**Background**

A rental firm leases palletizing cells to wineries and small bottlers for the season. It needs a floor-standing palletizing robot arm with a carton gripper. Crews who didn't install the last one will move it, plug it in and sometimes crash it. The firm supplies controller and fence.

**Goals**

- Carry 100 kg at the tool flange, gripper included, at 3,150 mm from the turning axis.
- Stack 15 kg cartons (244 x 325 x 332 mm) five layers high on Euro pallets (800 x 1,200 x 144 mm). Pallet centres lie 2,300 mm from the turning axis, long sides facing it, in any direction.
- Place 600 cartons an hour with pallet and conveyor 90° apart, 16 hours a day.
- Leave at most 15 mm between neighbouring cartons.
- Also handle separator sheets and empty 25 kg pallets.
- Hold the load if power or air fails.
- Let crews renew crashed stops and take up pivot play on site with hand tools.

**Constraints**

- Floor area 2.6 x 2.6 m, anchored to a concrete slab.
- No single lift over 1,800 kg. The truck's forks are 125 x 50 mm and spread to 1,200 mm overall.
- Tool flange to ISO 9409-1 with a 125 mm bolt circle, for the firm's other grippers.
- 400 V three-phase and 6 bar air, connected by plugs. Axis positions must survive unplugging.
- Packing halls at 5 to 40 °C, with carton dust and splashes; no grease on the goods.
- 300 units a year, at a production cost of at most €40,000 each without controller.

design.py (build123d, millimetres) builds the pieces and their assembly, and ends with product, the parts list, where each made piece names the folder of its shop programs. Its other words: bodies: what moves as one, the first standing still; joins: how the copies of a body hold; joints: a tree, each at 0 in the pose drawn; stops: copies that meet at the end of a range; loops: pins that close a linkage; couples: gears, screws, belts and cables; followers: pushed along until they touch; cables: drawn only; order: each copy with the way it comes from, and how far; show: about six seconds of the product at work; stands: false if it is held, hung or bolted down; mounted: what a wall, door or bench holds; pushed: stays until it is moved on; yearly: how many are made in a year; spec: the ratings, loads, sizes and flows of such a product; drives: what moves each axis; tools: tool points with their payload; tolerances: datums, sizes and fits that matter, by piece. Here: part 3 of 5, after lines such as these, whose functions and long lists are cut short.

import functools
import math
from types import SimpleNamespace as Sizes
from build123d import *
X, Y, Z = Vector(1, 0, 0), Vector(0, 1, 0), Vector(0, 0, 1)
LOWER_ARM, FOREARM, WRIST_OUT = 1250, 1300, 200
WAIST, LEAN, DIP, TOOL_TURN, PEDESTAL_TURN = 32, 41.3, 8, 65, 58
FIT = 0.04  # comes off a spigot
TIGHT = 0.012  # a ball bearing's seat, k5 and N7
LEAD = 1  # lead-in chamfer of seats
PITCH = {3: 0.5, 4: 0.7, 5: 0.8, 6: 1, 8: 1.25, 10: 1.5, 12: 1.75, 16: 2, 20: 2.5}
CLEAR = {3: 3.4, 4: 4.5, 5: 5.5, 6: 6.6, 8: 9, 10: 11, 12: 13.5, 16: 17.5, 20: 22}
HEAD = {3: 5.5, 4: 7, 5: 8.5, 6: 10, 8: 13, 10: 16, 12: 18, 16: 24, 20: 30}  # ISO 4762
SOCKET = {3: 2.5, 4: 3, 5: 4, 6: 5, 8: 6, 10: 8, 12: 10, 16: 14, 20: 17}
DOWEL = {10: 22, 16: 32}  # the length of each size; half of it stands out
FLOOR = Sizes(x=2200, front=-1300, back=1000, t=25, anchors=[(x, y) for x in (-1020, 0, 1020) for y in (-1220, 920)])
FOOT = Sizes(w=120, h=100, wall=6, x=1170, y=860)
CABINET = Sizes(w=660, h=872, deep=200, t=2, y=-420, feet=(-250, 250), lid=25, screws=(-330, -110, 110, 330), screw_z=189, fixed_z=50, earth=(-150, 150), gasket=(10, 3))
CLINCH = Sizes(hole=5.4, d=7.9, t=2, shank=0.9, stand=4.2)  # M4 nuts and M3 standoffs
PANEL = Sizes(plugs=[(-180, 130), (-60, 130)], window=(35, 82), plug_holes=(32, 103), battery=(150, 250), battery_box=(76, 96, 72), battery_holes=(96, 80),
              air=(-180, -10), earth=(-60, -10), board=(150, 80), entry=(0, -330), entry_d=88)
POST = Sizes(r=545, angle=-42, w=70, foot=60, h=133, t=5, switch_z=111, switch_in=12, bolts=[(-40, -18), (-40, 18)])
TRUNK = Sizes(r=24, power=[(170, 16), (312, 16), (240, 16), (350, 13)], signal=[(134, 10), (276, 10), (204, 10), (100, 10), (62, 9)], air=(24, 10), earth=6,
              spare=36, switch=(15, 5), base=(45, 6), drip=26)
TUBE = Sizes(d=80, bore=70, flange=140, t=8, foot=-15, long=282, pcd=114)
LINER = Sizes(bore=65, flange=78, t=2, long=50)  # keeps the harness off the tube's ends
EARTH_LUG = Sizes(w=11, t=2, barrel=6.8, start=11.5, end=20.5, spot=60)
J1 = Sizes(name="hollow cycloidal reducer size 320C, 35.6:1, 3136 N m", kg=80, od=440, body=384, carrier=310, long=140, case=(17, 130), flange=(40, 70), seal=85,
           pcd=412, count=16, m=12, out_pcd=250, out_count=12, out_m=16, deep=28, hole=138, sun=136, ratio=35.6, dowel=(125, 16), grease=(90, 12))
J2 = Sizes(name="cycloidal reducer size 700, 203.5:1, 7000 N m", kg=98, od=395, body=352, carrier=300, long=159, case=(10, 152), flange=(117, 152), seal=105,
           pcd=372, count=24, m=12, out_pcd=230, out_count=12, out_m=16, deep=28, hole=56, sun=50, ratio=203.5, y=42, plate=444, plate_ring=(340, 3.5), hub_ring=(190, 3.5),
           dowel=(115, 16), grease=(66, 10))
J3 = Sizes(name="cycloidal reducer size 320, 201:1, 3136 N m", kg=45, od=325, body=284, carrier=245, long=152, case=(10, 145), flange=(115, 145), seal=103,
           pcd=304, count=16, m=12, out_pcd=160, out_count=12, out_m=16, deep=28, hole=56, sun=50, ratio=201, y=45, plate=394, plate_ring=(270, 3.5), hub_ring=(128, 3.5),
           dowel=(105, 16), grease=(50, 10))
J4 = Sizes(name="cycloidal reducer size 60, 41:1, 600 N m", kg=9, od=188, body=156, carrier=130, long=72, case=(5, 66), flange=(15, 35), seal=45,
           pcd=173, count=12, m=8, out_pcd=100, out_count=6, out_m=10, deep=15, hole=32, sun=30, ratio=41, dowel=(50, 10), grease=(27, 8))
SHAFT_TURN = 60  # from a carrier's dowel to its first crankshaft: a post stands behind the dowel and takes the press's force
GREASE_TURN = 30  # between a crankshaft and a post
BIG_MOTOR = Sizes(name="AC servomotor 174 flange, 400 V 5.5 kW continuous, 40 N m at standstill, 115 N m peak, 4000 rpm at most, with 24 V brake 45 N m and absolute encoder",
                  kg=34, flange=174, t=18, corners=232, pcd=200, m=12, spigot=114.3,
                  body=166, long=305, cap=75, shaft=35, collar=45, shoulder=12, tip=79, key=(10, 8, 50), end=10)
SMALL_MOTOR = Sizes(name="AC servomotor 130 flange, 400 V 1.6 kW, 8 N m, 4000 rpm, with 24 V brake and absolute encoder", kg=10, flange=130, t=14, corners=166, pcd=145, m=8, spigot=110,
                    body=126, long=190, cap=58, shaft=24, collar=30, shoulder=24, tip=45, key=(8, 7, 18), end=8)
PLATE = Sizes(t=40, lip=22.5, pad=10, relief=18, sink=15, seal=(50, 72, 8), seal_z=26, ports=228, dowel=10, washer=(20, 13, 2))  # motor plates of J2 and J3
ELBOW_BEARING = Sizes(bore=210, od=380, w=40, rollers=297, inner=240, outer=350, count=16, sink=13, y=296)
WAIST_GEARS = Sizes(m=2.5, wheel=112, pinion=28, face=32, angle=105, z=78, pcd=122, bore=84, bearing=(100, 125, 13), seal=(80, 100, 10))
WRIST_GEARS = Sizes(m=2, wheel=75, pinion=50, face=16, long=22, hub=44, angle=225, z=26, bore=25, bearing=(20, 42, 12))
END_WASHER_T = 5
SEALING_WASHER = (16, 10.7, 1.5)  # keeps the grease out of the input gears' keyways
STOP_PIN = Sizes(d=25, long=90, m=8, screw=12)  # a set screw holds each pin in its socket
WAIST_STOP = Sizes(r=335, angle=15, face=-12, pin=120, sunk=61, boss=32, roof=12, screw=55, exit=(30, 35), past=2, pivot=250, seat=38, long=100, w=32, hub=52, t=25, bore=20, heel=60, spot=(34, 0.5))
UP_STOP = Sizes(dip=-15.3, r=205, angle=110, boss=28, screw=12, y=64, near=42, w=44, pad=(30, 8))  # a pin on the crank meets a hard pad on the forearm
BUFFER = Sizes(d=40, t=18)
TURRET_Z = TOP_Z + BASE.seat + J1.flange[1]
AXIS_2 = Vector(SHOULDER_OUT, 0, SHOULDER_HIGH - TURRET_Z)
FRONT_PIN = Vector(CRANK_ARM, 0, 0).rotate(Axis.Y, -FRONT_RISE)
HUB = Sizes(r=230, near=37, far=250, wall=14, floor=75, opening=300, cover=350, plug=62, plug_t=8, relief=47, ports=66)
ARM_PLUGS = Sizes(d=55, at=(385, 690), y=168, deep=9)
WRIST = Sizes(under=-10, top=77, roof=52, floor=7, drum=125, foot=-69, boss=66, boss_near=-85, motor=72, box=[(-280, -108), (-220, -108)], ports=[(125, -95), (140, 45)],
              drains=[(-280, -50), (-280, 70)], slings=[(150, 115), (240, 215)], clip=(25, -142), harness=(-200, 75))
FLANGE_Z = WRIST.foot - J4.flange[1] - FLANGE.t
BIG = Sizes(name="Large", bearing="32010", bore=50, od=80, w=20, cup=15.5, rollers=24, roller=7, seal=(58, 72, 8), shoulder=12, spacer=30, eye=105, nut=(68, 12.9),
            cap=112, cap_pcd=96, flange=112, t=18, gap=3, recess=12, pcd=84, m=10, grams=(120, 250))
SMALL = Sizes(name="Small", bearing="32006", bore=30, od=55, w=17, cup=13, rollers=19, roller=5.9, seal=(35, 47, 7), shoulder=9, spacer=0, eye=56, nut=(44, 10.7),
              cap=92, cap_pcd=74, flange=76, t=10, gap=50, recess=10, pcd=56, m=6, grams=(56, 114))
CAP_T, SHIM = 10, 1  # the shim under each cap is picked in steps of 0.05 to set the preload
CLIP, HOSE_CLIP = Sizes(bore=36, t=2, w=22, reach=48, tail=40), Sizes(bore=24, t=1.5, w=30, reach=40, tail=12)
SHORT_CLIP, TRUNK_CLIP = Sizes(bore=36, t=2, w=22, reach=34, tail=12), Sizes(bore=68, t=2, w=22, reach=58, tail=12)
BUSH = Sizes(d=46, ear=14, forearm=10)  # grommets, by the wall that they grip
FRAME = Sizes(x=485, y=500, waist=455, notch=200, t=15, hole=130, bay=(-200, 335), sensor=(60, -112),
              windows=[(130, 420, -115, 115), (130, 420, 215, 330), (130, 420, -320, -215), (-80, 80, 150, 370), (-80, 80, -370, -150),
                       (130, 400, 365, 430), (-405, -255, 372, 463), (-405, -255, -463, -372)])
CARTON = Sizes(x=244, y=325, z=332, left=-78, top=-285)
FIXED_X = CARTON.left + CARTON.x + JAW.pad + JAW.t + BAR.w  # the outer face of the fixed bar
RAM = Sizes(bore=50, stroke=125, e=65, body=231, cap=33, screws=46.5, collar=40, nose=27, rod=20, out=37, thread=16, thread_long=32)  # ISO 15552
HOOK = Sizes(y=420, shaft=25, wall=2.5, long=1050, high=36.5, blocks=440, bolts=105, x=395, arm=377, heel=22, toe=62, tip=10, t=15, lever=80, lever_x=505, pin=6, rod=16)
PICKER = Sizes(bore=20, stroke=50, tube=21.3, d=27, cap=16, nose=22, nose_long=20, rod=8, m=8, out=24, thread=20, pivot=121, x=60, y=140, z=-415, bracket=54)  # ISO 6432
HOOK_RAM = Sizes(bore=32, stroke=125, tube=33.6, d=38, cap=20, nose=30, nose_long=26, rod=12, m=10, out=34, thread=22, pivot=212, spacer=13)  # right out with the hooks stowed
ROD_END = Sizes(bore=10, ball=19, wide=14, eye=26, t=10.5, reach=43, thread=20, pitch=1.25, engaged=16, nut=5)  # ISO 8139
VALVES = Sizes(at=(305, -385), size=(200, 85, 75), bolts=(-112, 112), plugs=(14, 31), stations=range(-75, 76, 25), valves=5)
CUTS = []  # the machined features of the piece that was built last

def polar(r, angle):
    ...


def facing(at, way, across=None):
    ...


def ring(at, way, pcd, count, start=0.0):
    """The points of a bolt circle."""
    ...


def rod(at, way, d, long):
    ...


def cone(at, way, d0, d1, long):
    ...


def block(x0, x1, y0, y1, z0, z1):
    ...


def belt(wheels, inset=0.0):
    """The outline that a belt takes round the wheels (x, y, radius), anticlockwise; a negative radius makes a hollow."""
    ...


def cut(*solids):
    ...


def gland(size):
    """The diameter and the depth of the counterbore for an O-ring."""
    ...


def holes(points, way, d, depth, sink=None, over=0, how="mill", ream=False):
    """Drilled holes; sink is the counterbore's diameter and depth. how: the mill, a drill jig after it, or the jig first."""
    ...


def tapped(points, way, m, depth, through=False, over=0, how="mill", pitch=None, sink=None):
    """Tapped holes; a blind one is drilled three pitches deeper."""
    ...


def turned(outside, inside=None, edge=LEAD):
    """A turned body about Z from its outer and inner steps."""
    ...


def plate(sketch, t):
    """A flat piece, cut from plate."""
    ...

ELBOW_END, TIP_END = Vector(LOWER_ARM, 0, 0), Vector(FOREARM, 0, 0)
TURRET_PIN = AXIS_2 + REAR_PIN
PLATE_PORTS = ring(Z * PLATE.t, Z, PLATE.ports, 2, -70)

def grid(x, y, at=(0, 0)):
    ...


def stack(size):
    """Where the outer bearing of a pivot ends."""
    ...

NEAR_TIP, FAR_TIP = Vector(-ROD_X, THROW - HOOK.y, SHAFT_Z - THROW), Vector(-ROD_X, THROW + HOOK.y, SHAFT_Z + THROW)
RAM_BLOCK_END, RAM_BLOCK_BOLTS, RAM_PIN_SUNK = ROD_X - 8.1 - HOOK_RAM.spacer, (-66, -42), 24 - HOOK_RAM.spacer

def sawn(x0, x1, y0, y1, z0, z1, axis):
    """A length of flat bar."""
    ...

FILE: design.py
def make_hook_lever():
    with BuildPart() as lever:
        with BuildSketch() as shape:
            add(Face(belt([(0, 0, 24), (HOOK.lever, 0, 14)])))
        plate(shape.sketch, HOOK.t)
        holes([(0, 0, HOOK.t)], Z, HOOK.shaft + FIT, HOOK.t, how="jig", ream=True)
        holes([(0, 24.2, HOOK.t / 2)], Y, HOOK.pin, 52, over=1, how="jig")
        tapped([(HOOK.lever, 0, HOOK.t)], Z, 10, HOOK.t, through=True, how="jig")
    return lever.part


TIE_LONG = round((FAR_TIP - NEAR_TIP).length - 2 * (ROD_END.reach - ROD_END.engaged), 1)
TIE_THREAD = 25


def make_tie_rod():
    with BuildPart() as tie:
        end = TIE_THREAD + 4
        turned([(10, 0, end), (HOOK.rod, end, TIE_LONG - end), (10, TIE_LONG - end, TIE_LONG)])
        CUTS.extend(Sizes(kind="thread", d=10, pitch=ROD_END.pitch, z0=z0, z1=z0 + TIE_THREAD) for z0 in (0, TIE_LONG - TIE_THREAD))
    return tie.part


def make_ram_block():
    with BuildPart() as holder:
        sawn(-84, 0, -15, 15, -15, 15, "X")
        holes([(x, 0, 15) for x in RAM_BLOCK_BOLTS], Z, CLEAR[6], 30, how="jig")
        tapped([(0, 0, 0)], X, 6, RAM_PIN_SUNK + 14, sink=(8.05, RAM_PIN_SUNK))  # the counterbore carries the shoulder screw
    return holder.part


# ================================================================ bought parts
def sleeve(od, bore, z0, z1):
    return rod((0, 0, z0), Z, od, z1 - z0) - rod((0, 0, z0), Z, bore, z1 - z0) if bore else rod((0, 0, z0), Z, od, z1 - z0)


def prism(across, sides, z0, z1, turn=0):
    corner = across / 2 / math.cos(math.pi / sides)
    return Solid.extrude(Face(Wire.make_polygon([polar(corner, turn + 180 / sides + 360 * k / sides) + Z * z0 for k in range(sides)])), Z * (z1 - z0))


def spun(points):
    return Solid.revolve(Face(Wire.make_polygon([(r, 0, z) for r, z in points])), 360, Axis.Z)


def made_of(*solids, less=()):
    with BuildPart() as part:
        add(list(solids))
        if less:
            cut(*less)
    return part.part


def make_screw(m, long):
    head, edge = HEAD[m] / 2, min(0.12 * m, 0.6)
    return made_of(spun([(0, -long), (m / 2 - edge, -long), (m / 2, edge - long), (m / 2, 0), (head, 0), (head, 0.9 * m), (0.88 * head, m), (0, m)]),
                   less=[prism(SOCKET[m], 6, 0.45 * m, m)])


def make_set_screw(m, long):
    return made_of(sleeve(m, 0, -long, 0), less=[prism(m / 2, 6, -2, 0)])


def make_ring(od, bore, t):
    """A washer, a spacer, a bush or a pin."""
    return made_of(sleeve(od, bore, 0, t))


def make_dowel(d, long):
    edge = 0.1 * d
    return made_of(spun([(0, 0), (d / 2 - edge, 0), (d / 2, edge), (d / 2, long - edge), (d / 2 - edge, long), (0, long)]))


def make_nut(m, across, t):
    return made_of(prism(across, 6, 0, t), less=[sleeve(m, 0, 0, t)])


def make_locknut(size):
    od, t = size.nut
    crimp = [(od / 2, t - 4), (od / 2 - 3, t - 4), (od / 2 - 3, t - 1), (od / 2 - 4, t)]  # round the nylon ring
    return made_of(spun([(size.bore / 2, 0), (od / 2 - 4, 0), (od / 2, 2.5), *crimp, (size.bore / 2, t)]),
                   less=[Rot(0, 0, a) * block(od / 2 - 2.5, od, -3, 3, 0, t) for a in (0, 90, 180, 270)])


def make_shaft_seal(bore, od, t):
    r, outer = bore / 2, od / 2
    return made_of(spun([(r + 1, 0), (outer, 0), (outer, t), (outer - 1.5, t), (outer - 1.5, 1.5), (r + 2.5, 1.5), (r + 2.5, t - 1), (r, t - 1), (r, t - 2.5), (r + 1, t - 4)]))


def make_cup(d, t):
    """A rubber hole plug, or a rubber-covered end cap."""
    return made_of(sleeve(d, 0, -t, 0), less=[sleeve(d - 4, 0, -t, -2)])


def make_grommet(d, t):
    return made_of(sleeve(d + 8, d - 8, -3, t + 3), less=[sleeve(d + 8, d, 0, t)])


def entry_lanes():
    """Where each line passes the panel's entry seal, and its diameter."""
    return ([(polar(TRUNK.r, PEDESTAL_TURN - angle), d) for angle, d in (*TRUNK.power, *TRUNK.signal, TRUNK.air)] + [(Vector(), TRUNK.earth)]
            + [(polar(TRUNK.spare, angle), d) for angle, d in (TRUNK.switch, TRUNK.base)])


def make_entry_seal():
    d, t = PANEL.entry_d, CABINET.t
    return made_of(sleeve(d + 8, 0, -6, t + 3), less=[sleeve(d + 8, d, 0, t), *[rod(p - Z * 6, Z, line, t + 9) for p, line in entry_lanes()]])


def make_panel_gasket():
    wide, t = CABINET.gasket
    x, y = CABINET.w / 2 - 0.5, CABINET.h / 2
    return made_of(block(-x, x, -y, y, 0, t), less=[block(wide - x, x - wide, wide - y, y - wide, 0, t)])


def make_tube_liner():
    return made_of(sleeve(LINER.flange, LINER.bore, 0, LINER.t), sleeve(TUBE.bore, LINER.bore, LINER.t - LINER.long, 0))


def make_o_ring(bore, cord):
    return made_of(Solid.make_torus((bore + cord) / 2, cord / 2))


def make_clinch_nut():
    return made_of(sleeve(CLINCH.d, 4, 0, CLINCH.t), sleeve(CLINCH.hole, 4, -CLINCH.shank, 0))


def make_earth_lug():
    """The wire leaves toward +X."""
    e = EARTH_LUG
    return made_of(sleeve(e.w, 0, 0, e.t), block(0, e.start + 1, -e.w / 2, e.w / 2, 0, e.t), rod((e.start, 0, e.barrel / 2 + 0.1), X, e.barrel, e.end - e.start),
                   less=[sleeve(6.4, 0, 0, e.t)])


def make_tube_plug():
    """Its four ribs are drawn as they lie, bent down to the tube's bore."""
    bore, deep, head = HOOK.shaft - 2 * HOOK.wall, 13, sleeve(HOOK.shaft, 0, 0, 4)
    ribs = [rod((0, 0, -deep * k / 4.6), Z, bore, 0.9) for k in range(1, 5)]
    return made_of(head.fillet(1.6, head.faces().sort_by(Axis.Z)[-1].edges()), sleeve(bore - 2.4, 0, -deep, 0), *ribs, less=[sleeve(bore - 5.6, 0, -deep, 0)])


def make_key(wide, high, long):
    return made_of(block(-high / 2, high / 2, -(wide + TIGHT) / 2, (wide + TIGHT) / 2, 0, long))


def raceway(size):
    """The outer raceway's radius at the back and the front of a taper roller bearing."""
    return size.od / 2 - 5, size.od / 2 - 5 + 0.25 * size.cup


def make_taper_cup(size):
    back, front = raceway(size)
    return made_of(spun([(back, 0), (size.od / 2, 0), (size.od / 2, size.cup), (front, size.cup)]))


def make_taper_cone(size):
    """The inner ring with its rollers, in one piece."""
    back, small = raceway(size)[0], 0.8 * size.roller
    foot = back + 0.25 * 3.2 - small / 2 - 0.08
    rollers = [Rot(0, 0, 360 * k / size.rollers) * cone((foot, 0, 3.8), (0.22, 0, 1), small, small + 0.5, 0.6 * size.w) for k in range(size.rollers)]
    inner = foot - small / 2
    return made_of(spun([(size.bore / 2, 1), (size.bore / 2 + 1, 0), (inner, 0), (inner + 0.2 * size.w, 0.85 * size.w), (inner + 4.2, 0.85 * size.w), (inner + 4.2, size.w), (size.bore / 2, size.w)]), *rollers)


def make_outer_ring(bore, od, w):
    return made_of(sleeve(od, od - 0.3 * (od - bore), 0, w), less=[Solid.make_torus((od + bore) / 4, 0.14 * (od - bore) + 0.05, Plane((0, 0, w / 2)))])


def make_inner_ring(bore, od, w):
    balls = ring((0, 0, w / 2), Z, (od + bore) / 2, round(3.2 * (od + bore) / (od - bore)))
    return made_of(sleeve(bore + 0.3 * (od - bore), bore, 0, w), *[Solid.make_sphere(0.14 * (od - bore), Plane(p)) for p in balls])


def make_crossed_roller_ring(outer):
    b = ELBOW_BEARING
    r, way = b.rollers / 2, 1 if outer else -1
    rim, edge = (b.od if outer else b.bore) / 2, r + way * 2
    bolts = ring((0, 0, 0), Z, b.outer if outer else b.inner, b.count)
    race = [(edge, 12.4), (r + 11, 20), (edge, 27.6)] if outer else [(edge, 9.2), (r + 10.9, 20), (edge, 30.8)]
    return made_of(spun([(edge, 0), (rim, 0), (rim, b.w), (edge, b.w), *race[::-1]]),
                   less=[rod(p, Z, 14, b.w) + rod(p + Z * (b.w - b.sink), Z, 20, b.sink) for p in bolts])


def inside(size):
    """The sizes inside a reducer: its case's bore, its crankshafts' circle, a crankshaft, a post, a ring pin and the throw."""
    return Sizes(bore=(size.body + size.carrier) / 2, pcd=(size.hole + size.carrier) / 2,
                 crank=0.13 * size.carrier, post=0.17 * size.carrier, pin=0.028 * size.body, throw=0.006 * size.body)


def bearing_rings(size, play=0.0):
    """The reducer's two angular-contact bearings, which lie against shoulders of case and carrier."""
    i = inside(size)
    return [sleeve(i.bore + i.pin - 0.1 + play, size.carrier - i.pin, z * size.long - play / 2, (z + 0.14) * size.long + play / 2) for z in (0.16, 0.65)]


def case_bolts(size, z):
    return ring((0, 0, z), Z, size.pcd, size.count, 180 / size.count)


def output_bolts(size):
    return ring((0, 0, 0), Z, size.out_pcd, size.out_count, 180 / size.out_count)


def make_reducer_case(size):
    i, (f0, f1) = inside(size), size.flange
    pins = [rod(p, Z, i.pin, 0.31 * size.long) for p in ring((0, 0, 0.32 * size.long), Z, i.bore, 40)]
    return made_of(sleeve(size.body - FIT, i.bore, *size.case), sleeve(size.od - FIT, i.bore, f0, f1), *pins,
                   less=[sleeve(size.body + 1, size.body - 4.6, size.seal - 2, size.seal + 2), *bearing_rings(size, 0.1),
                         *[rod(p, Z, CLEAR[size.m], f1 - f0) for p in case_bolts(size, f0)],
                         *[rod(p, -Z, PLATE.dowel, DOWEL[PLATE.dowel] / 2 + 1) for p in ring(Z * f1, Z, size.pcd, 2) if size in (J2, J3)]])


def make_reducer_seal(size):
    return made_of(Solid.make_torus(size.body / 2 - 1.1, 1.45, Plane((0, 0, size.seal))))


def make_reducer_carrier(size):
    i, long = inside(size), size.long
    posts = [rod(p, Z, i.post, 0.4 * long) for p in ring((0, 0, 0.28 * long), Z, i.pcd, 3)]
    return made_of(sleeve(size.carrier - FIT, size.hole, 0, 0.3 * long), sleeve(size.carrier - FIT, size.hole, 0.65 * long, 0.86 * long), *posts,
                   less=[rod(p, Z, i.crank, long) for p in ring((0, 0, 0.25 * long), Z, i.pcd, 3, SHAFT_TURN)] + [rod(p, Z, size.out_m, size.deep) for p in output_bolts(size)]
                   + [rod(X * size.dowel[0], Z, size.dowel[1], DOWEL[size.dowel[1]] / 2 + 1), rod(polar(size.grease[0], GREASE_TURN), Z, size.grease[1], long)] + bearing_rings(size))


def make_main_bearing(size):
    return made_of(bearing_rings(size)[0])


def make_cycloid_disc(size):
    i, t = inside(size), 0.15 * size.long
    return made_of(rod((i.throw, 0, 0), Z, i.bore - i.pin - 2 * i.throw - 0.4, t),
                   less=[rod((i.throw, 0, 0), Z, size.hole + 2 * i.throw + 2, t), *[rod(p, Z, i.crank + 8, t) for p in ring((0, 0, 0), Z, i.pcd, 3)],
                         *[rod(p, Z, i.post + 2 * i.throw + 2, t) for p in ring((0, 0, 0), Z, i.pcd, 3, -SHAFT_TURN)]])


def make_crankshaft(size):
    """With its needle cages and its planet gear."""
    i, long = inside(size), size.long
    return made_of(sleeve(i.crank, 0, 0.25 * long, long), sleeve(i.crank + 8, 0, 0.32 * long, 0.63 * long), sleeve(i.pcd - size.sun - 0.6, 0, 0.88 * long, long))


def make_input_gear(size):
    top = size.flange[1] + PLATE.t + PLATE.pad - BIG_MOTOR.shoulder
    floor = top + BIG_MOTOR.shoulder - BIG_MOTOR.tip - 1
    r, bore = size.sun / 2, (BIG_MOTOR.shaft + FIT / 2) / 2
    return made_of(spun([(CLEAR[10] / 2, floor - 12), (r - 2, floor - 12), (r, floor - 8), (r, top), (bore + LEAD, top), (bore, top - LEAD), (bore, floor), (CLEAR[10] / 2, floor)]),
                   less=[block(0, BIG_MOTOR.shaft / 2 + 3.3, -5 - FIT / 2, 5 + FIT / 2, floor, top)])


WAIST_INPUT_TOP = J1.flange[1] + WAIST_GEARS.z + 4
WRIST_WHEEL_Z = J4.flange[1] - WRIST.foot + WRIST_GEARS.z


def make_waist_input():
    return made_of(sleeve(J1.sun, WAIST_GEARS.bore, 20, WAIST_INPUT_TOP), sleeve(J1.hole - 0.1, WAIST_GEARS.bore, 20, 38),
                   less=[rod(p, -Z, 6, 16) for p in ring((0, 0, WAIST_INPUT_TOP), Z, WAIST_GEARS.pcd, 8)])


def make_wrist_input():
    g, top = WRIST_GEARS, WRIST_WHEEL_Z + WRIST.roof - WRIST_GEARS.z
    return made_of(sleeve(J4.sun, 0, 8, WRIST_WHEEL_Z), sleeve(J4.hole - 0.1, 0, 8, 20), sleeve(g.bore, 0, WRIST_WHEEL_Z, top), sleeve(g.bearing[0] + TIGHT, 0, top, top + g.bearing[2]),
                   less=[block(g.bore / 2 - 4, g.bore, -4, 4, WRIST_WHEEL_Z + 2, WRIST_WHEEL_Z + 2 + SMALL_MOTOR.key[2])])

def motor_sockets(m):
    """The power and the encoder socket: where each starts, and its thread."""
    return (Vector(-m.body / 2, 0, m.long - 40), 23), (Vector(-0.42 * m.body, 0, m.long + 0.5 * m.cap), 17)


def motor_room(m):
    """The room for stator, brake and rotor, and the two bearings."""
    return Sizes(d=m.body - 12, z0=m.t + 14, z1=m.long - 22, stator=(m.t + 30, 0.64 * m.long), brake=(0.72 * m.long, m.long - 22), rotor=0.55 * m.body, bearing=m.collar + 35)


def make_motor_case(m):
    room, (socket, d) = motor_room(m), motor_sockets(m)[0]
    flange = block(-m.flange / 2, m.flange / 2, -m.flange / 2, m.flange / 2, 0, m.t) & sleeve(m.corners, 0, 0, m.t)
    return made_of(flange, sleeve(m.spigot - FIT, 0, -5, 0), prism(m.body - 3, 8, m.t, m.long), prism(m.body, 8, m.t, m.t + 0.12 * m.long), prism(m.body, 8, 0.7 * m.long, m.long),
                   block(socket.X - 6, socket.X + 1, -0.7 * d, 0.7 * d, socket.Z - 0.7 * d, socket.Z + 0.7 * d), rod(socket, -X, d, 20),
                   less=[sleeve(room.d, 0, room.z0, room.z1), sleeve(m.collar + 0.2, 0, -5, m.long), sleeve(room.bearing, 0, 8, room.z0), sleeve(room.bearing, 0, room.z1, m.long - 4),
                         *[rod(p, Z, CLEAR[m.m], m.t) for p in ring((0, 0, 0), Z, m.pcd, 4, 45)]])


def make_motor_stator(m):
    room = motor_room(m)
    z0, z1 = room.stator
    return made_of(sleeve(room.d, room.rotor + 2, z0, z1), sleeve(room.d - 16, room.rotor + 10, z0 - 13, z1 + 13))


def make_motor_brake(m):
    room = motor_room(m)
    return made_of(sleeve(room.d - 14, m.collar + 6, *room.brake), less=[sleeve(room.d - 36, 0, room.brake[0] + 7.7, room.brake[0] + 16.3)])


def make_motor_bearing(m):
    return made_of(sleeve(motor_room(m).bearing, m.collar + 0.1, 0, 16))


def make_motor_rotor(m):
    room, (wide, high, long) = motor_room(m), m.key
    start = -m.shoulder - (m.tip - m.shoulder + long) / 2
    return made_of(sleeve(m.shaft, 0, -m.tip, -m.shoulder), sleeve(m.collar, 0, -m.shoulder, m.long + 8), sleeve(room.rotor, 0, *room.stator),
                   sleeve(room.d - 40, 0, room.brake[0] + 8, room.brake[0] + 16), sleeve(0.4 * m.body, 0, m.long + 8, m.long + 10),
                   less=[sleeve(m.end, 0, -m.tip, 2.4 * m.end - m.tip), block(m.shaft / 2 + 3 - high, m.shaft, -wide / 2, wide / 2, start, start + long)])


def make_motor_encoder(m):
    return made_of(sleeve(0.62 * m.body, 0, m.long + 12, m.long + 13.6), *[rod(p, Z, 6, 12) for p in ring((0, 0, m.long), Z, 0.54 * m.body, 3)],
                   block(-14, 14, -10, 10, m.long + 13.6, m.long + 17), block(20, 32, -9, 9, m.long + 13.6, m.long + 22))


CAP_PROFILE = ((0.465, 0), (0.445, 0.8), (0.43, 0.92), (0.4, 0.985), (0.37, 1))


def make_motor_cap(m):
    socket, d = motor_sockets(m)[1]
    dome = (prism(0.87 * m.body, 8, m.long, m.long + m.cap) & spun([(0, m.long), *[(f * m.body, m.long + h * m.cap) for f, h in CAP_PROFILE], (0, m.long + m.cap)])).solid()
    return made_of(prism(m.body - 3, 8, m.long, m.long + 0.22 * m.cap), dome, rod(socket, -X, d, 22),
                   less=[prism(0.76 * m.body, 8, m.long, m.long + 0.8 * m.cap), *[rod(p, Z, 7, m.cap) for p in ring((0, 0, m.long + 0.15 * m.cap), Z, 0.97 * m.body, 4, 22.5)]])


def make_angled_plug(d):
    """Its coupling nut screws onto the socket along -Z; the cable leaves toward +X."""
    return made_of(sleeve(d + 8, 0, 0, 18), sleeve(d + 2, 0, 18, 22 + d), rod((0, 0, 20 + d / 2), X, d, 1.5 * d), less=[sleeve(d, 0, 0, 12)])


def make_buffer(d, t):
    return made_of(spun([(0, -18), (5, -18), (5, 0), (d / 2, 0), (d / 2, t - 3), (d / 2 - 3, t), (0, t)]))


def make_grease_nipple():
    return made_of(sleeve(10, 0, -5.5, 0), prism(11, 6, 0, 3), sleeve(5, 0, 3, 7), spun([(0, 7), (3.25, 7.5), (3.25, 9), (2, 10.5), (0, 10.5)]))


def make_screw_plug():
    return made_of(sleeve(10, 0, -8, 0), less=[prism(5, 6, -4, 0)])


def make_clip(c):
    """Its tab lies on z = 0 round the screw; the harness runs along Y."""
    middle = Vector(c.reach, -c.w / 2, c.bore / 2 + c.t)
    return made_of(block(-c.tail, c.reach, -c.w / 2, c.w / 2, 0, 2 * c.t), rod(middle, Y, c.bore + 2 * c.t, c.w), less=[rod(middle, Y, c.bore, c.w), sleeve(CLEAR[8], 0, 0, 2 * c.t)])


def make_panel_socket():
    (w, h), (x, y) = PANEL.window, PANEL.plug_holes
    return made_of(block(-x / 2 - 6, x / 2 + 6, -y / 2 - 6, y / 2 + 6, 0, 4), block(-21, 21, -46, 46, 4, 28), block(1 - w / 2, w / 2 - 1, 1 - h / 2, h / 2 - 1, -22, 0),
                   rod((-26, 0, 16), X, 8, 52), less=[block(-17, 17, -42, 42, 12, 28), *[rod(p, Z, CLEAR[4], 4) for p in grid(x, y)]])


def make_battery_box():
    (w, h, deep), (x, y) = PANEL.battery_box, PANEL.battery_holes
    return made_of(block(-x / 2 - 7, x / 2 + 7, -h / 2 - 5, h / 2 + 5, 0, 4), block(-w / 2, w / 2, -h / 2, h / 2, 0, deep), sleeve(12, 0, -2, 0),
                   less=[rod(p, Z, CLEAR[4], 4) for p in grid(x, y)])


def make_air_bulkhead():
    nipple = [(0, 12), (6, 12), (6, 21), (4.8, 22), (4.8, 26), (5.9, 27.5), (5.9, 29), (5, 31), (5, 37), (0, 37)]
    return made_of(sleeve(16, 0, -20, 0), prism(22, 6, 0, 12), spun(nipple), less=[sleeve(7.2, 0, -20, 37)])


def make_proximity_switch():
    return made_of(sleeve(18, 0, -28, 30), sleeve(12, 0, 30, 42))


JUNCTION = Sizes(lo=(-368, -238, 92), hi=(-198, -126, 160), stand=20, gland=18)
# cable and air come in on the inner side; the tool's cable leaves at the top, its air at the front
GLANDS = [(Vector(-335, JUNCTION.hi[1], 122), Y), (Vector(-250, JUNCTION.hi[1], 122), Y), (Vector(-214, -142, JUNCTION.hi[2]), Z), (Vector(JUNCTION.hi[0], -205, 122), X)]


def make_junction_box():
    (x0, y0, z0), (x1, y1, z1) = JUNCTION.lo, JUNCTION.hi
    box = block(x0, x1, y0, y1, z0, z1)
    return made_of(box.fillet(8, box.edges().filter_by(Axis.Z)), block(x0 - 2, x1 + 2, y0 - 2, y1 + 2, z1 - 12, z1 - 4), block(x0 + 70, x1 - 6, y1 - 10, y1 + 32, z0, z0 + 4),
                   *[rod(p, way, 20, JUNCTION.gland) for p, way in GLANDS], less=[block(x0 + 4, x1 - 4, y0 + 4, y1 - 4, z0 + 4, z1 - 4), *[rod((x, y, z0), Z, CLEAR[8], 4) for x, y in WRIST.box]])


def make_ram_body():
    r = RAM
    caps = [block(-r.e / 2, r.e / 2, -r.e / 2, r.e / 2, z, z + r.cap) for z in (-r.cap, -r.body)]
    return made_of(*[c.fillet(6, c.edges().filter_by(Axis.Z)) for c in caps], sleeve(r.bore + 8, 0, -r.body, 0), sleeve(r.collar, 0, -r.body - 4, r.nose),
                   less=[sleeve(r.bore, 0, r.cap - r.body, -r.cap), sleeve(r.rod + 0.1, 0, -r.cap, r.nose), *[rod((x, y, -r.body), Z, 8, 16) for x, y in grid(r.screws, r.screws)]])


def make_ram_rod():
    r = RAM
    return made_of(sleeve(r.bore - 0.1, 0, r.cap - r.body, -r.cap - r.stroke), sleeve(r.rod, 0, r.cap - r.body, r.out), sleeve(r.thread, 0, r.out, r.out + r.thread_long))


def make_round_cylinder(c):
    back = 12 - c.pivot
    eye = (rod((-8, 0, -c.pivot), X, 22, 16) + block(-8, 8, -11, 11, -c.pivot, back + 1)) - rod((-8, 0, -c.pivot), X, 8.05, 16)
    return made_of(sleeve(c.d, 0, -c.cap, 0), sleeve(c.tube, 0, back, 0), sleeve(c.d, 0, back, back + c.cap), sleeve(c.nose, 0, 0, c.nose_long), eye,
                   less=[sleeve(c.bore, 0, back + c.cap, -c.cap), sleeve(c.rod + 0.1, 0, -c.cap, c.nose_long)])


def make_round_rod(c):
    floor = 12 - c.pivot + c.cap
    return made_of(sleeve(c.bore - 0.1, 0, floor, -c.cap - c.stroke), sleeve(c.rod, 0, floor, c.out), sleeve(c.m, 0, c.out, c.out + c.thread))


def make_suction_cup():
    return made_of(prism(17, 6, 0, 29), rod((0, 0, 22), Y, 8, 22), spun([(2, 29), (7, 29), (8, 36), (25, 44), (25, 45.5), (6, 40), (2, 40)]), less=[sleeve(8, 0, 0, 17)])


def make_pillow_block():
    h = HOOK
    housing = rod((-13.5, 0, h.high), X, 69, 27)
    return made_of(block(-19, 19, -70, 70, 0, 15), housing, block(-11, 11, -36, 36, 15, h.high),
                   less=[rod((-20, 0, h.high), X, 40.1, 40), rod((-5, 0, h.high), X, 46.1, 10), *[rod((0, k * h.bolts / 2, 0), Z, 13, 15) for k in (-1, 1)]])


SET_SCREW = Vector(16.7, 0, HOOK.high + HOOK.shaft / 2 + 5)


def make_pillow_insert():
    h = HOOK
    return made_of(rod((-8.5, 0, h.high), X, 40, 17), rod((-4.95, 0, h.high), X, 46, 9.9), rod((-14, 0, h.high), X, 34, 34),
                   less=[rod((-20, 0, h.high), X, h.shaft, 40), rod(SET_SCREW, -Z, 5, 6)])


def make_rod_end():
    """The bolt runs along X, the shank toward -Z."""
    e = ROD_END
    return made_of(rod((-e.t / 2, 0, 0), X, e.eye, e.t), sleeve(16, 0, -e.reach, -15), block(-e.t / 2, e.t / 2, -7, 7, -16, -10),
                   less=[Solid.make_sphere(e.ball / 2 + 0.03), sleeve(10, 0, -e.reach, e.thread + 1 - e.reach)])


def make_rod_end_ball():
    e = ROD_END
    return made_of(Solid.make_sphere(e.ball / 2) & rod((-e.wide / 2, 0, 0), X, 30, e.wide), less=[rod((-e.wide / 2, 0, 0), X, e.bore, e.wide)])


def make_shoulder_screw():
    return made_of(sleeve(6, 0, -11, 0), sleeve(8, 0, 0, 40.2), sleeve(13, 0, 40.2, 45.7), less=[prism(4, 6, 42.4, 45.7)])


def make_pawl_screw():
    long = WAIST_STOP.t + 0.2
    return made_of(sleeve(16, 0, -22, 0), sleeve(WAIST_STOP.bore, 0, 0, long), sleeve(30, 0, long, long + 14), less=[prism(10, 6, long + 6, long + 14)])


VALVE_PORTS = [(k, s) for k in VALVES.stations[:VALVES.valves] for s in (-14, 14)]
VALVE_SOCKETS = [Vector(-VALVES.size[0] / 2, y, 17) for y in VALVES.plugs]


def make_valve_island():
    x, y, z = VALVES.size
    valves = [block(k - 10, k + 10, -y / 2, y / 2, 26, z) for k in VALVES.stations]
    ports = [rod((k, s, z), Z, 12, 14) for k, s in VALVE_PORTS]
    return made_of(block(-x / 2 - 20, x / 2 + 20, -20, 20, 0, 6), block(-x / 2, x / 2, -y / 2, y / 2, 0, 26), *valves, *ports,
                   less=[rod((k, 0, 0), Z, CLEAR[6], 6) for k in VALVES.bolts] + [rod(p, X, 12, 10) for p in VALVE_SOCKETS])


def make_valve_plug():
    return made_of(sleeve(12, 0, -8, 0), sleeve(15, 0, 0, 12), sleeve(13, 0, 12, 36))


def make_carton():
    return made_of(block(0, CARTON.x, 0, CARTON.y, -CARTON.z, 0))


# ================================================================ where each copy stands, what carries it, and the order of assembly
PLACES, BODIES, PIECES, JOINS, STEPS = {}, {"pedestal": []}, {}, [], [[]]
# socket screws are class 12.9, zinc-plated 8.8 on the gripper, and all go in with threadlocker
YELLOW, GREY, STEEL, ALUMINIUM = "#e8cb14 paint", "#3b4652 paint", "mild steel S235", "aluminium 6061-T6"


def made(name, material, finish, **more):
    PIECES[name] = {"folder": name.lower().replace(" ", "_"), "material": material, "finish": finish, **more}


def bought(name, what, material, finish, grams=None, **more):
    PIECES[name] = {"bought": what, "material": material, "finish": finish, **({"grams": round(grams)} if grams else {}), **more}


def thread(male, d, start, end, pitch=None):
    return {"male": male, "d": d, "pitch": pitch or PITCH[d], "from": list(Vector(start)), "to": list(Vector(end))}


def on(frame, at=(0, 0, 0), way=Z, across=None):
    """A place in a frame: its Z along way, its X along across."""
    return frame * facing(at, way, across and Vector(across).cross(way).cross(-Vector(way))).location


def point(frame, at=(0, 0, 0)):
    return [round(v, 3) for v in (frame * Pos(Vector(at))).position]


def heading(frame, way):
    return [round(v, 6) for v in (frame * Pos(Vector(way).normalized())).position - frame.position]


def place(body, name, *places):
    names = [f"{name}-{len(PLACES.setdefault(name, [])) + k + 1}" for k in range(len(places))]
    PLACES[name] += places
    BODIES.setdefault(body, []).extend(names)
    return names


def step(names, frame=None, way=Z, travel=100):
    """Puts the copies on; they come from way."""
    STEPS[-1].append({"put": names, **({"from": heading(frame, way), "travel": travel} if frame else {})})
    return names


def between_legs(*moves):
    """The last step comes in between the pedestal's legs, by these moves from its place outward."""
    last = STEPS[-1][-1]
    STEPS[-1][-1] = {"put": last["put"], "path": [point(PEDESTAL, move) for move in moves]}


def fit(body, name, at, way=Z, travel=100, held=None, join="press"):
    """One copy, which comes from way in its own frame."""
    copy = step(place(body, name, at), at if way else None, way, travel)[0]
    if held:
        JOINS.append([copy, held, join])
    return copy


def screws(body, frame, m, long, points, way, painted=False, black=False):
    kind, look = ("Painted screw", YELLOW) if painted else ("Screw", "blackened steel") if black or body not in BRIGHT else ("Bright screw", "zinc steel")
    PIECES[f"{kind} M{m}x{long}"] = {"bought": f"ISO4762 M{m}x{long}", "finish": look}
    return step(place(body, f"{kind} M{m}x{long}", *[on(frame, p, way) for p in points]), frame, way, long + 5)


def washers(body, name, frame, points, way):
    step(place(body, name, *[on(frame, p, way) for p in points]), frame, way, 20)


def dowels(body, frame, d, points, way, held):
    """Pressed half into the face that looks along way."""
    for p in points:
        fit(body, f"Dowel {d}", on(frame, Vector(p) - way * (DOWEL[d] / 2), way), Z, DOWEL[d], held)


def grommet(body, name, at, held):
    fit(body, name, at, None, held=held, join="snap")
    STEPS[-1][-1]["in_place"] = "opened"  # it is squeezed into its hole


def begin():
    STEPS.append([])


def finish(name, frame, way, travel):
    steps = STEPS.pop()
    STEPS[-1] += [{"group": name, "steps": steps}, {"put": [f"@{name}"], "from": heading(frame, way), "travel": travel}]


WORLD = Location()
PEDESTAL = Rot(0, 0, PEDESTAL_TURN)
TURRET_AT = Pos(0, 0, TURRET_Z)
LOWER_AT = TURRET_AT * Pos(AXIS_2) * Rot(0, LEAN - 90, 0)
CRANK_AT = Pos((LOWER_AT * Pos(ELBOW_END)).position)
FOREARM_AT = CRANK_AT * Rot(0, DIP, 0)
REAR_AT = TURRET_AT * Pos(TURRET_PIN) * Rot(0, LEAN - 90, 0)
FRONT_AT = CRANK_AT * Pos(FRONT_PIN) * Rot(0, DIP, 0)
WRIST_AT = Pos((FOREARM_AT * Pos(TIP_END)).position + X * WRIST_OUT)
TOOL = WRIST_AT * Pos(0, 0, FLANGE_Z) * Rot(0, 0, TOOL_TURN)
FIXED = TOOL * Pos(FIXED_X, 0, 0) * Rot(0, 0, 180)
BRIGHT = ("tool", "clamp", "near hooks", "far hooks")

for name in ("Floor plate", "Long foot", "Short foot", "Leg", "Fork pocket", "Cross beam", "Top plate", "Anchor lug", "Gusset"):
    made(name, STEEL, GREY)
for name in ("Cabinet", "Connector panel"):
    made(name, "steel DC01", GREY)
made("Switch post", STEEL, "#6b7888 paint", threads=[thread(False, 18, (POST.t, 0, POST.switch_z), (0, 0, POST.switch_z), 1)])
made("Harness post", STEEL, GREY)
made("Stop pawl", "structural steel S355", "blackened steel")
made("Battery board", "FR4", "green plastic")
made("Base", "ductile iron", "#556270 paint")
for name in ("Turret", "Lower arm"):
    made(name, "ductile iron", YELLOW)
# the aluminium castings go out to be heat-treated to T6 before they are machined
for name in ("Forearm", "Crank", "Rear link", "Front link", "Wrist housing", "Shoulder motor plate", "Elbow motor plate"):
    made(name, "aluminium A356", YELLOW)
for name in ("Shoulder cover", "Elbow cover"):
    made(name, "steel DC01", YELLOW)
for name in ("Centre gear", "Waist pinion", "Wrist pinion", "Wrist wheel"):
    made(name, "alloy steel 42CrMo4", "ground steel")
for size in (BIG, SMALL):
    made(f"{size.name} pin", "alloy steel 42CrMo4", "blackened steel" if size is BIG else YELLOW,
         threads=[thread(True, size.bore, Z * (stack(size) + size.nut[1] + 2), Z * (stack(size) - 3), 1.5)])
    made(f"{size.name} cap", "free-cutting steel 11SMnPb30", "blackened steel")
    made(f"{size.name} shim", "stainless steel 304", "stainless steel")
made("Bearing spacer", "steel C45", "steel")
for name in ("Cable tube", "Tube flange", "Cabinet stay", "Large end washer", "Small end washer"):
    made(name, STEEL, "blackened steel")
made("Tool flange", "steel C45", "nickel")
for name in ("Gripper adapter", "Gripper frame", "Fixed bar", "Sliding bar", "Pallet hook", "Hook lever", "Ram block", "Bush carrier", "Harness bar"):
    made(name, ALUMINIUM, "anodised aluminium")
PIECES["Gripper frame"]["threads"] = [thread(False, 18, (*FRAME.sensor, FRAME.t), (*FRAME.sensor, 0), 1)]
for name in ("Clamp plate", "Clamp blade"):
    made(name, "aluminium 5052-H32", "anodised aluminium")
for name in ("Picker bracket", "Hook shaft"):
    made(name, "stainless steel 304", "stainless steel")
made("Tie rod", "stainless steel 303", "stainless steel",
     threads=[thread(True, 10, Z * z0, Z * z1, ROD_END.pitch) for z0, z1 in ((0, TIE_THREAD), (TIE_LONG, TIE_LONG - TIE_THREAD))])
made("Guide shaft", "bearing steel 100Cr6", "ground steel")
for name in ("Clamp pad", "Elbow dust seal"):
    made(name, "rubber NBR", "black rubber")

for joint, size in (("Waist", J1), ("Shoulder", J2), ("Elbow", J3), ("Wrist", J4)):
    share = lambda percent: 10 * size.kg * percent
    bought(f"{joint} reducer case", size.name, "steel", "#24272b paint", share(27))
    bought(f"{joint} reducer carrier", size.name, "steel", "steel", share(38), threads=[thread(False, size.out_m, p, p + Z * size.deep) for p in output_bolts(size)])
    bought(f"{joint} main bearing", size.name, "bearing steel 100Cr6", "ground steel", share(2))
    bought(f"{joint} cycloid disc", size.name, "bearing steel 100Cr6", "dark grey paint", share(8))
    bought(f"{joint} crankshaft", size.name, "steel", "ground steel")
    bought(f"{joint} reducer input", size.name, "steel", "ground steel")
    bought(f"{joint} reducer O-ring", size.name, "rubber NBR", "black rubber")
PIECES["Waist reducer input"]["threads"] = [thread(False, 6, p, p - Z * 16) for p in ring((0, 0, WAIST_INPUT_TOP), Z, WAIST_GEARS.pcd, 8)]
for kind, m in (("Large", BIG_MOTOR), ("Small", SMALL_MOTOR)):
    share, (power, signal) = lambda percent: 10 * m.kg * percent, motor_sockets(m)
    bought(f"{kind} motor case", m.name, "aluminium", "#17181b paint", share(17), threads=[thread(True, power[1], power[0] - X * 20, power[0] - X * 7, 1)])
    bought(f"{kind} motor stator", m.name, "steel and copper", "copper", share(39))
    bought(f"{kind} motor rotor", m.name, "steel", "steel", share(27), threads=[thread(False, m.end, Z * -m.tip, Z * (2.4 * m.end - m.tip))])
    bought(f"{kind} motor brake", m.name, "steel", "zinc steel", share(12))
    bought(f"{kind} motor bearing", m.name, "bearing steel 100Cr6", "ground steel", share(1.5))
    bought(f"{kind} motor encoder", m.name, "FR4", "green plastic", share(0.5))
    bought(f"{kind} motor cap", m.name, "PBT-GF30", "#c41f30 plastic", share(1.5), threads=[thread(True, 17, signal[0] - X * 22, signal[0] - X * 9, 1)])
    bought(f"{kind} key", "parallel key DIN 6885 {} x {} x {}".format(*m.key), "steel C45", "steel")
bought("Power plug", "angled motor plug M23, 4 power and 2 brake contacts, 630 V 30 A", "zinc", "black plastic", 150, threads=[thread(False, 23, (0, 0, 0), Z * 12, 1)])
bought("Encoder plug", "angled encoder plug M17, 12 contacts", "zinc", "black plastic", 70, threads=[thread(False, 17, (0, 0, 0), Z * 12, 1)])
for size in (BIG, SMALL):
    what = f"taper roller bearing {size.bearing}, {size.bore} x {size.od} x {size.w}"
    bought(f"{size.name} taper outer ring", what, "bearing steel 100Cr6", "ground steel", size.grams[0])
    bought(f"{size.name} taper inner ring", what, "bearing steel 100Cr6", "ground steel", size.grams[1])
    bought(f"{size.name} locknut", f"slotted locknut GUK M{size.bore}x1.5 with a nylon locking ring", "steel", "steel", threads=[thread(False, size.bore, (0, 0, 0), Z * size.nut[1], 1.5)])
for name, sizes in (("Large pivot seal", BIG.seal), ("Small pivot seal", SMALL.seal), ("Input seal", PLATE.seal), ("Tube seal", WAIST_GEARS.seal)):
    bought(name, "rotary shaft seal {} x {} x {}, NBR".format(*sizes), "rubber NBR", "black rubber")
for name, sizes, grams in (("Centre", WAIST_GEARS.bearing, 310), ("Wheel", WRIST_GEARS.bearing, 69)):
    for part in ("outer", "inner"):
        bought(f"{name} bearing {part} ring", "ball bearing {} x {} x {}".format(*sizes), "bearing steel 100Cr6", "ground steel", grams / 2)
for part, grams in (("outer", 12600), ("inner", 8700)):
    bought(f"Elbow bearing {part} ring", "sealed bolted crossed roller bearing 210 x 380 x 40, static 281 kN", "bearing steel 100Cr6", "ground steel", grams)
bought("End cap", f"rubber-covered sealing end cap {HUB.plug} x 8", "rubber NBR", "black rubber")
bought("Hole plug", f"rubber hole plug {ARM_PLUGS.d}", "rubber NBR", "#3a3f48 plastic")
bought("Stop pin", f"hardened dowel pin ISO 8734 {STOP_PIN.d} x {STOP_PIN.long}", "steel", "ground steel")
bought("Long stop pin", f"hardened dowel pin ISO 8734 {STOP_PIN.d} x {WAIST_STOP.pin}", "steel", "ground steel")
bought("Stop pad", "hardened rest pad {} x {}, stud M10".format(*UP_STOP.pad), "steel", "blackened steel", threads=[thread(True, 10, Z * -18, (0, 0, 0))])
bought("Pawl screw", "shoulder screw 20 x 25, M16, ISO 7379, 12.9", "steel", "blackened steel", threads=[thread(True, 16, Z * -22, (0, 0, 0))])
bought("Sealing washer", "bonded sealing washer M10, {1} x {0} x {2}, steel with an NBR lip".format(*SEALING_WASHER), "steel", "zinc steel")
bought("Washer M12", "hardened washer ISO 7092 M12, 13 x 20 x 2, 300 HV", "steel", "blackened steel")
bought("Tube liner", f"flanged polyamide bush {LINER.bore} x {TUBE.bore} x {LINER.long}", "PA6", "black plastic")
bought("Stop buffer", f"polyurethane stop buffer {BUFFER.d} x {BUFFER.t}, stud M10", "TPU", "black rubber", 60, threads=[thread(True, 10, Z * -18, (0, 0, 0))])
bought("Grease nipple", "grease nipple M10x1, DIN 71412 A", "steel", "zinc steel", threads=[thread(True, 10, Z * -5.5, (0, 0, 0), 1)])
bought("Drain plug", "taper screw plug DIN 906 M10x1", "steel", "blackened steel", threads=[thread(True, 10, Z * -8, (0, 0, 0), 1)])
bought("Harness clip", f"P-clip {CLIP.bore} with a long tab, plastic coated", "steel", "black plastic", 70)
bought("Hose clip", f"P-clip {HOSE_CLIP.bore}", "steel", "zinc steel", 30)
bought("Short clip", f"P-clip {SHORT_CLIP.bore}, plastic coated", "steel", "black plastic", 50)
bought("Trunk clip", f"P-clip {TRUNK_CLIP.bore}, plastic coated", "steel", "black plastic", 100)
bought("Panel socket", "heavy-duty bulkhead connector size 16 with a modular insert, 500 V 40 A", "aluminium", "#8a9097 paint", 330)
bought("Battery box", "battery box with lid and 4 D cells, 6 V", "ABS", "black plastic", 720)
bought("Air bulkhead", "bulkhead quick-coupling plug, bore 7.2 mm, M16x1.5, with a push-in end for 10 mm tube inside", "brass", "nickel", threads=[thread(True, 16, Z * -20, (0, 0, 0), 1.5)])
bought("Earth lug", "bare ring terminal 10 mm2, M6", "copper", "tin", 4)
bought("Lock washer", "spring lock washer M6, DIN 127 B, 6.1 x 11.8 x 1.6", "steel", "zinc steel")
bought("Tube plug", "tube end plug or cap, plug for tube dia. 25 x 1-2.5", "polyethylene", "black plastic", 3)
bought("Box spacer", "aluminium spacer 20 x 8.4 x 20", "aluminium", "aluminium")
bought("Zero switch", "inductive proximity switch M18, 8 mm range, 24 V", "brass", "nickel", 60, threads=[thread(True, 18, Z * -28, Z * 30, 1)])
bought("Junction box", "cast junction box 170 x 112 x 68 with terminals, two cable glands and two air unions, IP65", "aluminium", "#8f9ca8 paint", 1100)
for name, what in (("Nut M6", "ISO4032 M6"), ("Thin nut M8", "ISO4035 M8"), ("Thin nut M10", "ISO4035 M10x1.25"), ("Thin nut M16", "ISO4035 M16x1.5"),
                   ("Washer M10", "ISO7089 M10"), ("Washer M16", "ISO7089 M16"), ("Dowel 16", "ISO2338 16x32"), ("Dowel 10", "ISO2338 10x22"), ("Dowel 8", "ISO2338 8x26"),
                   ("Clinch nut", "CLINCH M4"), ("Board standoff", "STANDOFF M3x12")):
    PIECES[name] = {"bought": what}
bought("Sensor nut", "sensor lock nut M18x1", "brass", "nickel", threads=[thread(False, 18, (0, 0, 0), Z * 4, 1)])
bought("Nose nut", "cylinder nose nut M22x1.5", "steel", "zinc steel", threads=[thread(False, PICKER.nose, (0, 0, 0), Z * 8, 1.5)])
bought("Spring pin", "spring pin ISO 8752 6 x 45", "spring steel", "blackened steel")
bought("Linear bush", "linear ball bush 20 x 32 x 42, standard, 882 N", "bearing steel 100Cr6", "ground steel", 87)
what = f"ISO air cylinder {RAM.bore} x {RAM.stroke}, magnetic piston, 1178 N at 6 bar"
bought("Clamp cylinder", what, "aluminium", "anodised aluminium", 1300, threads=[thread(False, 8, (x, y, -RAM.body), (x, y, 16 - RAM.body)) for x, y in grid(RAM.screws, RAM.screws)])
bought("Clamp piston rod", what, "steel C45", "chrome", 680, threads=[thread(True, RAM.thread, Z * (RAM.out + RAM.thread_long), Z * RAM.out, 1.5)])
for kind, c, acts, force in (("Picker", PICKER, "single-acting with a return spring", 165), ("Hook", HOOK_RAM, "magnetic piston", 483)):
    what = f"round air cylinder {c.bore} x {c.stroke}, {acts}, {force} N at 6 bar"
    bought(f"{kind} cylinder", what, "stainless steel 304", "stainless steel", 9 * c.bore + c.stroke / 2)
    bought(f"{kind} piston rod", what, "stainless steel 304", "chrome", threads=[thread(True, c.m, Z * (c.out + c.thread), Z * c.out, 1.25)])
PIECES["Picker cylinder"]["threads"] = [thread(True, PICKER.nose, Z * PICKER.nose_long, (0, 0, 0), 1.5)]
bought("Wheel spacer", "steel spacer ring 33 x 25.1 x 4", "steel", "steel")
bought("Valve plug", "straight sensor plug M12, 8 contacts", "brass", "black plastic", 30, threads=[thread(True, 12, Z * -8, (0, 0, 0), 1)])
PIECES["Set screw"] = {"bought": "ISO4026 M5x5", "finish": "blackened steel"}
PIECES["Stop screw"] = {"bought": f"ISO4026 M{STOP_PIN.m}x{STOP_PIN.screw}", "finish": "blackened steel"}
bought("Pivot spacer", f"brass spacer 14 x 8.1 x {HOOK_RAM.spacer}", "brass", "brass")
bought("Carton sensor", "diffuse photoelectric sensor M18, 24 V", "brass", "nickel", 60, threads=[thread(True, 18, Z * -28, Z * 30, 1)])
bought("Entry seal", f"split cable entry seal {PANEL.entry_d} for 2 mm sheet, a hole for each line, IP54", "rubber EPDM", "black rubber")
bought("Panel gasket", "self-adhesive EPDM foam strip {} x {}".format(*CABINET.gasket), "foam", "black rubber")
for name, wall in (("Cable bush", BUSH.ear), ("Short cable bush", BUSH.forearm)):
    bought(name, f"split rubber grommet {BUSH.d} for a wall of {wall}", "rubber EPDM", "black rubber")
bought("Suction cup", "suction cup 50 on a holder M8 with side port", "aluminium", "#b9c0c6 plastic", 35, threads=[thread(False, 8, (0, 0, 0), Z * 17)])
bought("Pillow block", "pillow block UCP205", "cast iron", "#35557a paint", 600)
bought("Pillow insert", "pillow block UCP205", "bearing steel 100Cr6", "ground steel", 200, threads=[thread(False, 5, SET_SCREW - Z * 0.5, SET_SCREW - Z * 5)])
bought("Rod end", "rod eye ISO 8139 M10x1.25", "steel", "zinc steel", 55, threads=[thread(False, 10, Z * -ROD_END.reach, Z * (ROD_END.thread + 1 - ROD_END.reach), ROD_END.pitch)])
bought("Rod end ball", "rod eye ISO 8139 M10x1.25", "bearing steel 100Cr6", "ground steel", 17)
bought("Shoulder screw", "shoulder screw 8 x 40, M6, ISO 7379, 12.9", "steel", "blackened steel", threads=[thread(True, 6, Z * -11, (0, 0, 0))])
bought("Valve island", "valve island 24 V: 3 valves 5/2 with check valves, 2 valves 3/2 with a vacuum ejector each, clamp regulator at 3.5 bar, pressure switch",
       "aluminium", "#c9ced2 plastic", 1400, threads=[thread(False, 12, p, p + X * 10, 1) for p in VALVE_SOCKETS])
bought("Carton", "carton of 12 wine bottles", "card", "#dfe070 paint", 15000, prop=True)


def o_ring(body, frame, at, way, size):
    """Lays an O-ring into its counterbore in the face at."""
    name = "O-ring {} x {}".format(*size)
    PIECES[name] = {"bought": "ORING {}x{}".format(*size), "material": "rubber NBR", "finish": "black rubber"}
    fit(body, name, on(frame, Vector(at) - Vector(way) * (gland(size)[1] / 2), way), Z, 20)


def reducer(joint, size, at, case, carrier, drive, turn=0):
    """A cycloidal reducer as sold; at is its output face. With no drive, its input gear goes on the motor.
    Its discs, crankshafts and bearings ride with the carrier"""
    long, spin = size.long, at * Rot(0, 0, turn)
    names = place(case, f"{joint} reducer case", at) + place(case, f"{joint} reducer O-ring", at) + place(carrier, f"{joint} reducer carrier", spin)
    names += place(carrier, f"{joint} main bearing", *[spin * Pos(0, 0, z * long) for z in (0, 0.49)])
    shafts = spin * Rot(0, 0, SHAFT_TURN)
    names += place(carrier, f"{joint} cycloid disc", shafts * Pos(0, 0, 0.32 * long), shafts * Pos(0, 0, 0.48 * long) * Rot(0, 0, 120))
    names += place(carrier, f"{joint} crankshaft", *[shafts * Pos(p) for p in ring((0, 0, 0), Z, inside(size).pcd, 3)])
    return names + (place(drive, f"{joint} reducer input", at) if drive else [])


def carrier_dowel(joint, size, at, body):
    """Pressed into the reducer's output face on the bench; at is that face."""
    dowels(body, at, size.dowel[1], [X * size.dowel[0]], -Z, f"{joint} reducer carrier-1")


def in_mesh(g):
    """The turn that puts a pinion's teeth into its wheel's gaps."""
    return Rot(0, 0, g.angle + 180 + (g.angle * g.wheel / 360 % 1 - 0.5) * 360 / g.pinion)


def motor(kind, m, at, case, rotor, turn=Rot(0, 0, 0)):
    """A servomotor as sold, with its key; at is its flange's face."""
    names = [n for part in ("case", "stator", "brake", "encoder", "cap") for n in place(case, f"{kind} motor {part}", at)]
    names += place(case, f"{kind} motor bearing", at * Pos(0, 0, 8), at * Pos(0, 0, m.long - 20)) + place(rotor, f"{kind} motor rotor", at * turn)
    step(names)
    key = at * turn * Pos(m.shaft / 2 + 3 - m.key[1] / 2, 0, -m.shoulder - (m.tip - m.shoulder + m.key[2]) / 2)
    fit(rotor, f"{kind} key", key, X, 20, names[-1])


def pinion(kind, m, name, at, rotor):
    end = -m.tip - 1
    fit(rotor, name, at * Pos(0, 0, end), -Z, 80)
    fit(rotor, f"{kind} end washer", at * Pos(0, 0, end - END_WASHER_T), -Z, 20)
    screws(rotor, at, m.end, round(2.5 * m.end), [(0, 0, end - END_WASHER_T)], -Z)


def plugs(m, at, case, side=Y):
    screws(case, at, m.m, 35 if m is BIG_MOTOR else 25, ring((0, 0, m.t), Z, m.pcd, 4, 45), Z)
    for name, (socket, d), out in zip(("Power plug", "Encoder plug"), motor_sockets(m), (8, 10)):
        fit(case, name, on(at, socket - X * out, -X, -Z if d > 17 else side), Z, 30)


def pin(size, at, body):
    fit(body, f"{size.name} pin", at, Z if size is BIG else -Z, 130)
    face, way = (-size.gap - size.m - 0.5, Z) if size is BIG else (size.m + 0.5 - size.gap - size.t, -Z)
    screws(body, at, size.m, 25 if size is BIG else 16, ring((0, 0, face), way, size.pcd, 6), way, painted=size is SMALL)


def dress_eye(size, at, body, eye):
    """On the bench, each against its shoulder: the first cup and the seal."""
    fit(body, f"{size.name} taper outer ring", at * Pos(0, 0, size.shoulder), Z, size.eye, eye)
    fit(body, f"{size.name} pivot seal", at, -Z, 20, eye)


def pivot(size, at, pin_body, eye_body):
    """Two taper roller bearings, face to face. The nut clamps the cones; the cap sets the sliding cup, and its shim the preload."""
    fit(pin_body, f"{size.name} taper inner ring", at * Pos(0, 0, size.shoulder), Z, size.eye)
    if size.spacer:
        fit(pin_body, "Bearing spacer", at * Pos(0, 0, size.shoulder + size.w), Z, size.eye)
    second = at * Pos(0, 0, stack(size)) * Rot(180, 0, 0)
    step(place(eye_body, f"{size.name} taper outer ring", second) + place(pin_body, f"{size.name} taper inner ring", second), at, Z, size.eye)
    fit(pin_body, f"{size.name} locknut", at * Pos(0, 0, stack(size)), Z, 40)
    fit(eye_body, f"{size.name} shim", at * Pos(0, 0, size.eye), Z, 20)
    fit(eye_body, f"{size.name} cap", at * Pos(0, 0, size.eye + SHIM), Z, 40)
    screws(eye_body, at, 6, 16, ring((0, 0, size.eye + SHIM + CAP_T - 6), Z, size.cap_pcd, 4, 45), Z)


def clip(body, frame, at, way, across, name="Harness clip"):
    where = on(frame, at, way, across)
    fit(body, name, where, Z, 30)
    screws(body, where, 8, 14, [(0, 0, 2 * CLIP.t)], Z)
    return where


def lugs(body, at, turns):
    """Earth lugs on bare metal, one on the other, under a lock washer. Gives the lugs' places and the washer's top."""
    places = [at * Pos(0, 0, k * EARTH_LUG.t) * Rot(0, 0, turn) for k, turn in enumerate(turns)]
    for where in places:
        fit(body, "Earth lug", where, Z, 30)
    fit(body, "Lock washer", places[-1] * Pos(0, 0, EARTH_LUG.t), Z, 30)
    return places, places[-1] * Pos(0, 0, EARTH_LUG.t + 1.6)


def earth_screw(body, at, long, turns):
    """Lugs that are screwed to a casting."""
    places, top = lugs(body, at, turns)
    screws(body, top, 6, long, [(0, 0, 0)], Z)
    return places


def earth_stud(at, long, turns):
    """A screw through the sheet from outside, locked by a nut of its own; a second nut holds the lugs."""
    screws("pedestal", at, 6, long, [(0, 0, 0)], -Z)
    fit("pedestal", "Nut M6", at * Pos(0, 0, CABINET.t), Z, 30)
    places, top = lugs("pedestal", at * Pos(0, 0, CABINET.t + 5.2), turns)
    fit("pedestal", "Nut M6", top, Z, 30)
    return places


def main_joint(joint, size, frame, case, carrier, turn):
    """The reducer and the motor plate of the shoulder or the elbow; frame lies on the axis. Gives the motor's place."""
    at = on(frame, Y * size.y, -Y, X)
    begin()
    step(reducer(joint, size, at, case, carrier, None, turn))
    carrier_dowel(joint, size, at * Rot(0, 0, turn), carrier)
    dowels(case, at, PLATE.dowel, ring(Z * size.flange[1], Z, size.pcd, 2), Z, f"{joint} reducer case-1")
    finish(f"{joint.lower()} reducer", at, Z, 220)
    plate_at = at * Pos(0, 0, size.flange[1])
    begin()
    disc = fit(case, f"{joint} motor plate", plate_at, None)
    fit(case, "Input seal", on(plate_at, Z * (PLATE.seal_z + PLATE.seal[2]), -Z), -Z, 40, disc)
    o_ring(case, plate_at, (0, 0, 0), -Z, size.plate_ring)
    finish(f"{joint.lower()} motor plate", plate_at, Z, 90)
    sunk = size.flange[1] + PLATE.t - PLATE.sink
    washers(case, "Washer M12", at, case_bolts(size, sunk), Z)
    screws(case, at, size.m, 80, case_bolts(size, sunk + PLATE.washer[2]), Z)
    for p in PLATE_PORTS:
        fit(case, "Drain plug", plate_at * Pos(p), Z, 20)
    return plate_at * Pos(0, 0, PLATE.t + PLATE.pad)

def main_motor(joint, size, at, case):
    """The input gear is screwed to the shaft on the bench, and finds its planets as the motor slides in."""
    rotor = f"{joint.lower()} rotor"
    begin()
    motor("Large", BIG_MOTOR, at, case, rotor)
    fit(rotor, f"{joint} reducer input", at * Pos(0, 0, -size.flange[1] - PLATE.t - PLATE.pad), -Z, 80)
    end = Z * (-BIG_MOTOR.tip - 13)
    washers(rotor, "Sealing washer", at, [end], -Z)
    screws(rotor, at, 10, 35, [end - Z * SEALING_WASHER[2]], -Z)
    finish(f"{joint.lower()} motor", at, Z, 130)
    plugs(BIG_MOTOR, at, case, Y if case == "crank" else -Y)


def dress_hub(body, frame, hub, size, held):
    """What an arm's hub takes before it goes on its reducer."""
    fit(body, "End cap", on(frame, Y * hub.relief, -Y), Z, 30, held)
    o_ring(body, frame, Y * size.y, -Y, size.hub_ring)
    for name, p in zip(("Grease nipple", "Drain plug"), ring((0, hub.floor, 0), Y, 2 * hub.ports, 2, 90)):
        fit(body, name, on(frame, p, Y), Z, 20)


# ---- pedestal
fit("pedestal", "Floor plate", PEDESTAL, None)
begin()
level = FLOOR.t + FOOT.h / 2
feet = [fit("pedestal", "Long foot" if k % 2 == 0 else "Short foot", PEDESTAL * Rot(0, 0, 90 * k) * Pos(0, (FOOT.w - (FOOT.x if k % 2 else FOOT.y)) / 2, level), Z if k else None, 120)
        for k in range(4)]
JOINS += [[feet[k - 1], feet[k], "weld"] for k in range(4)]
legs = []
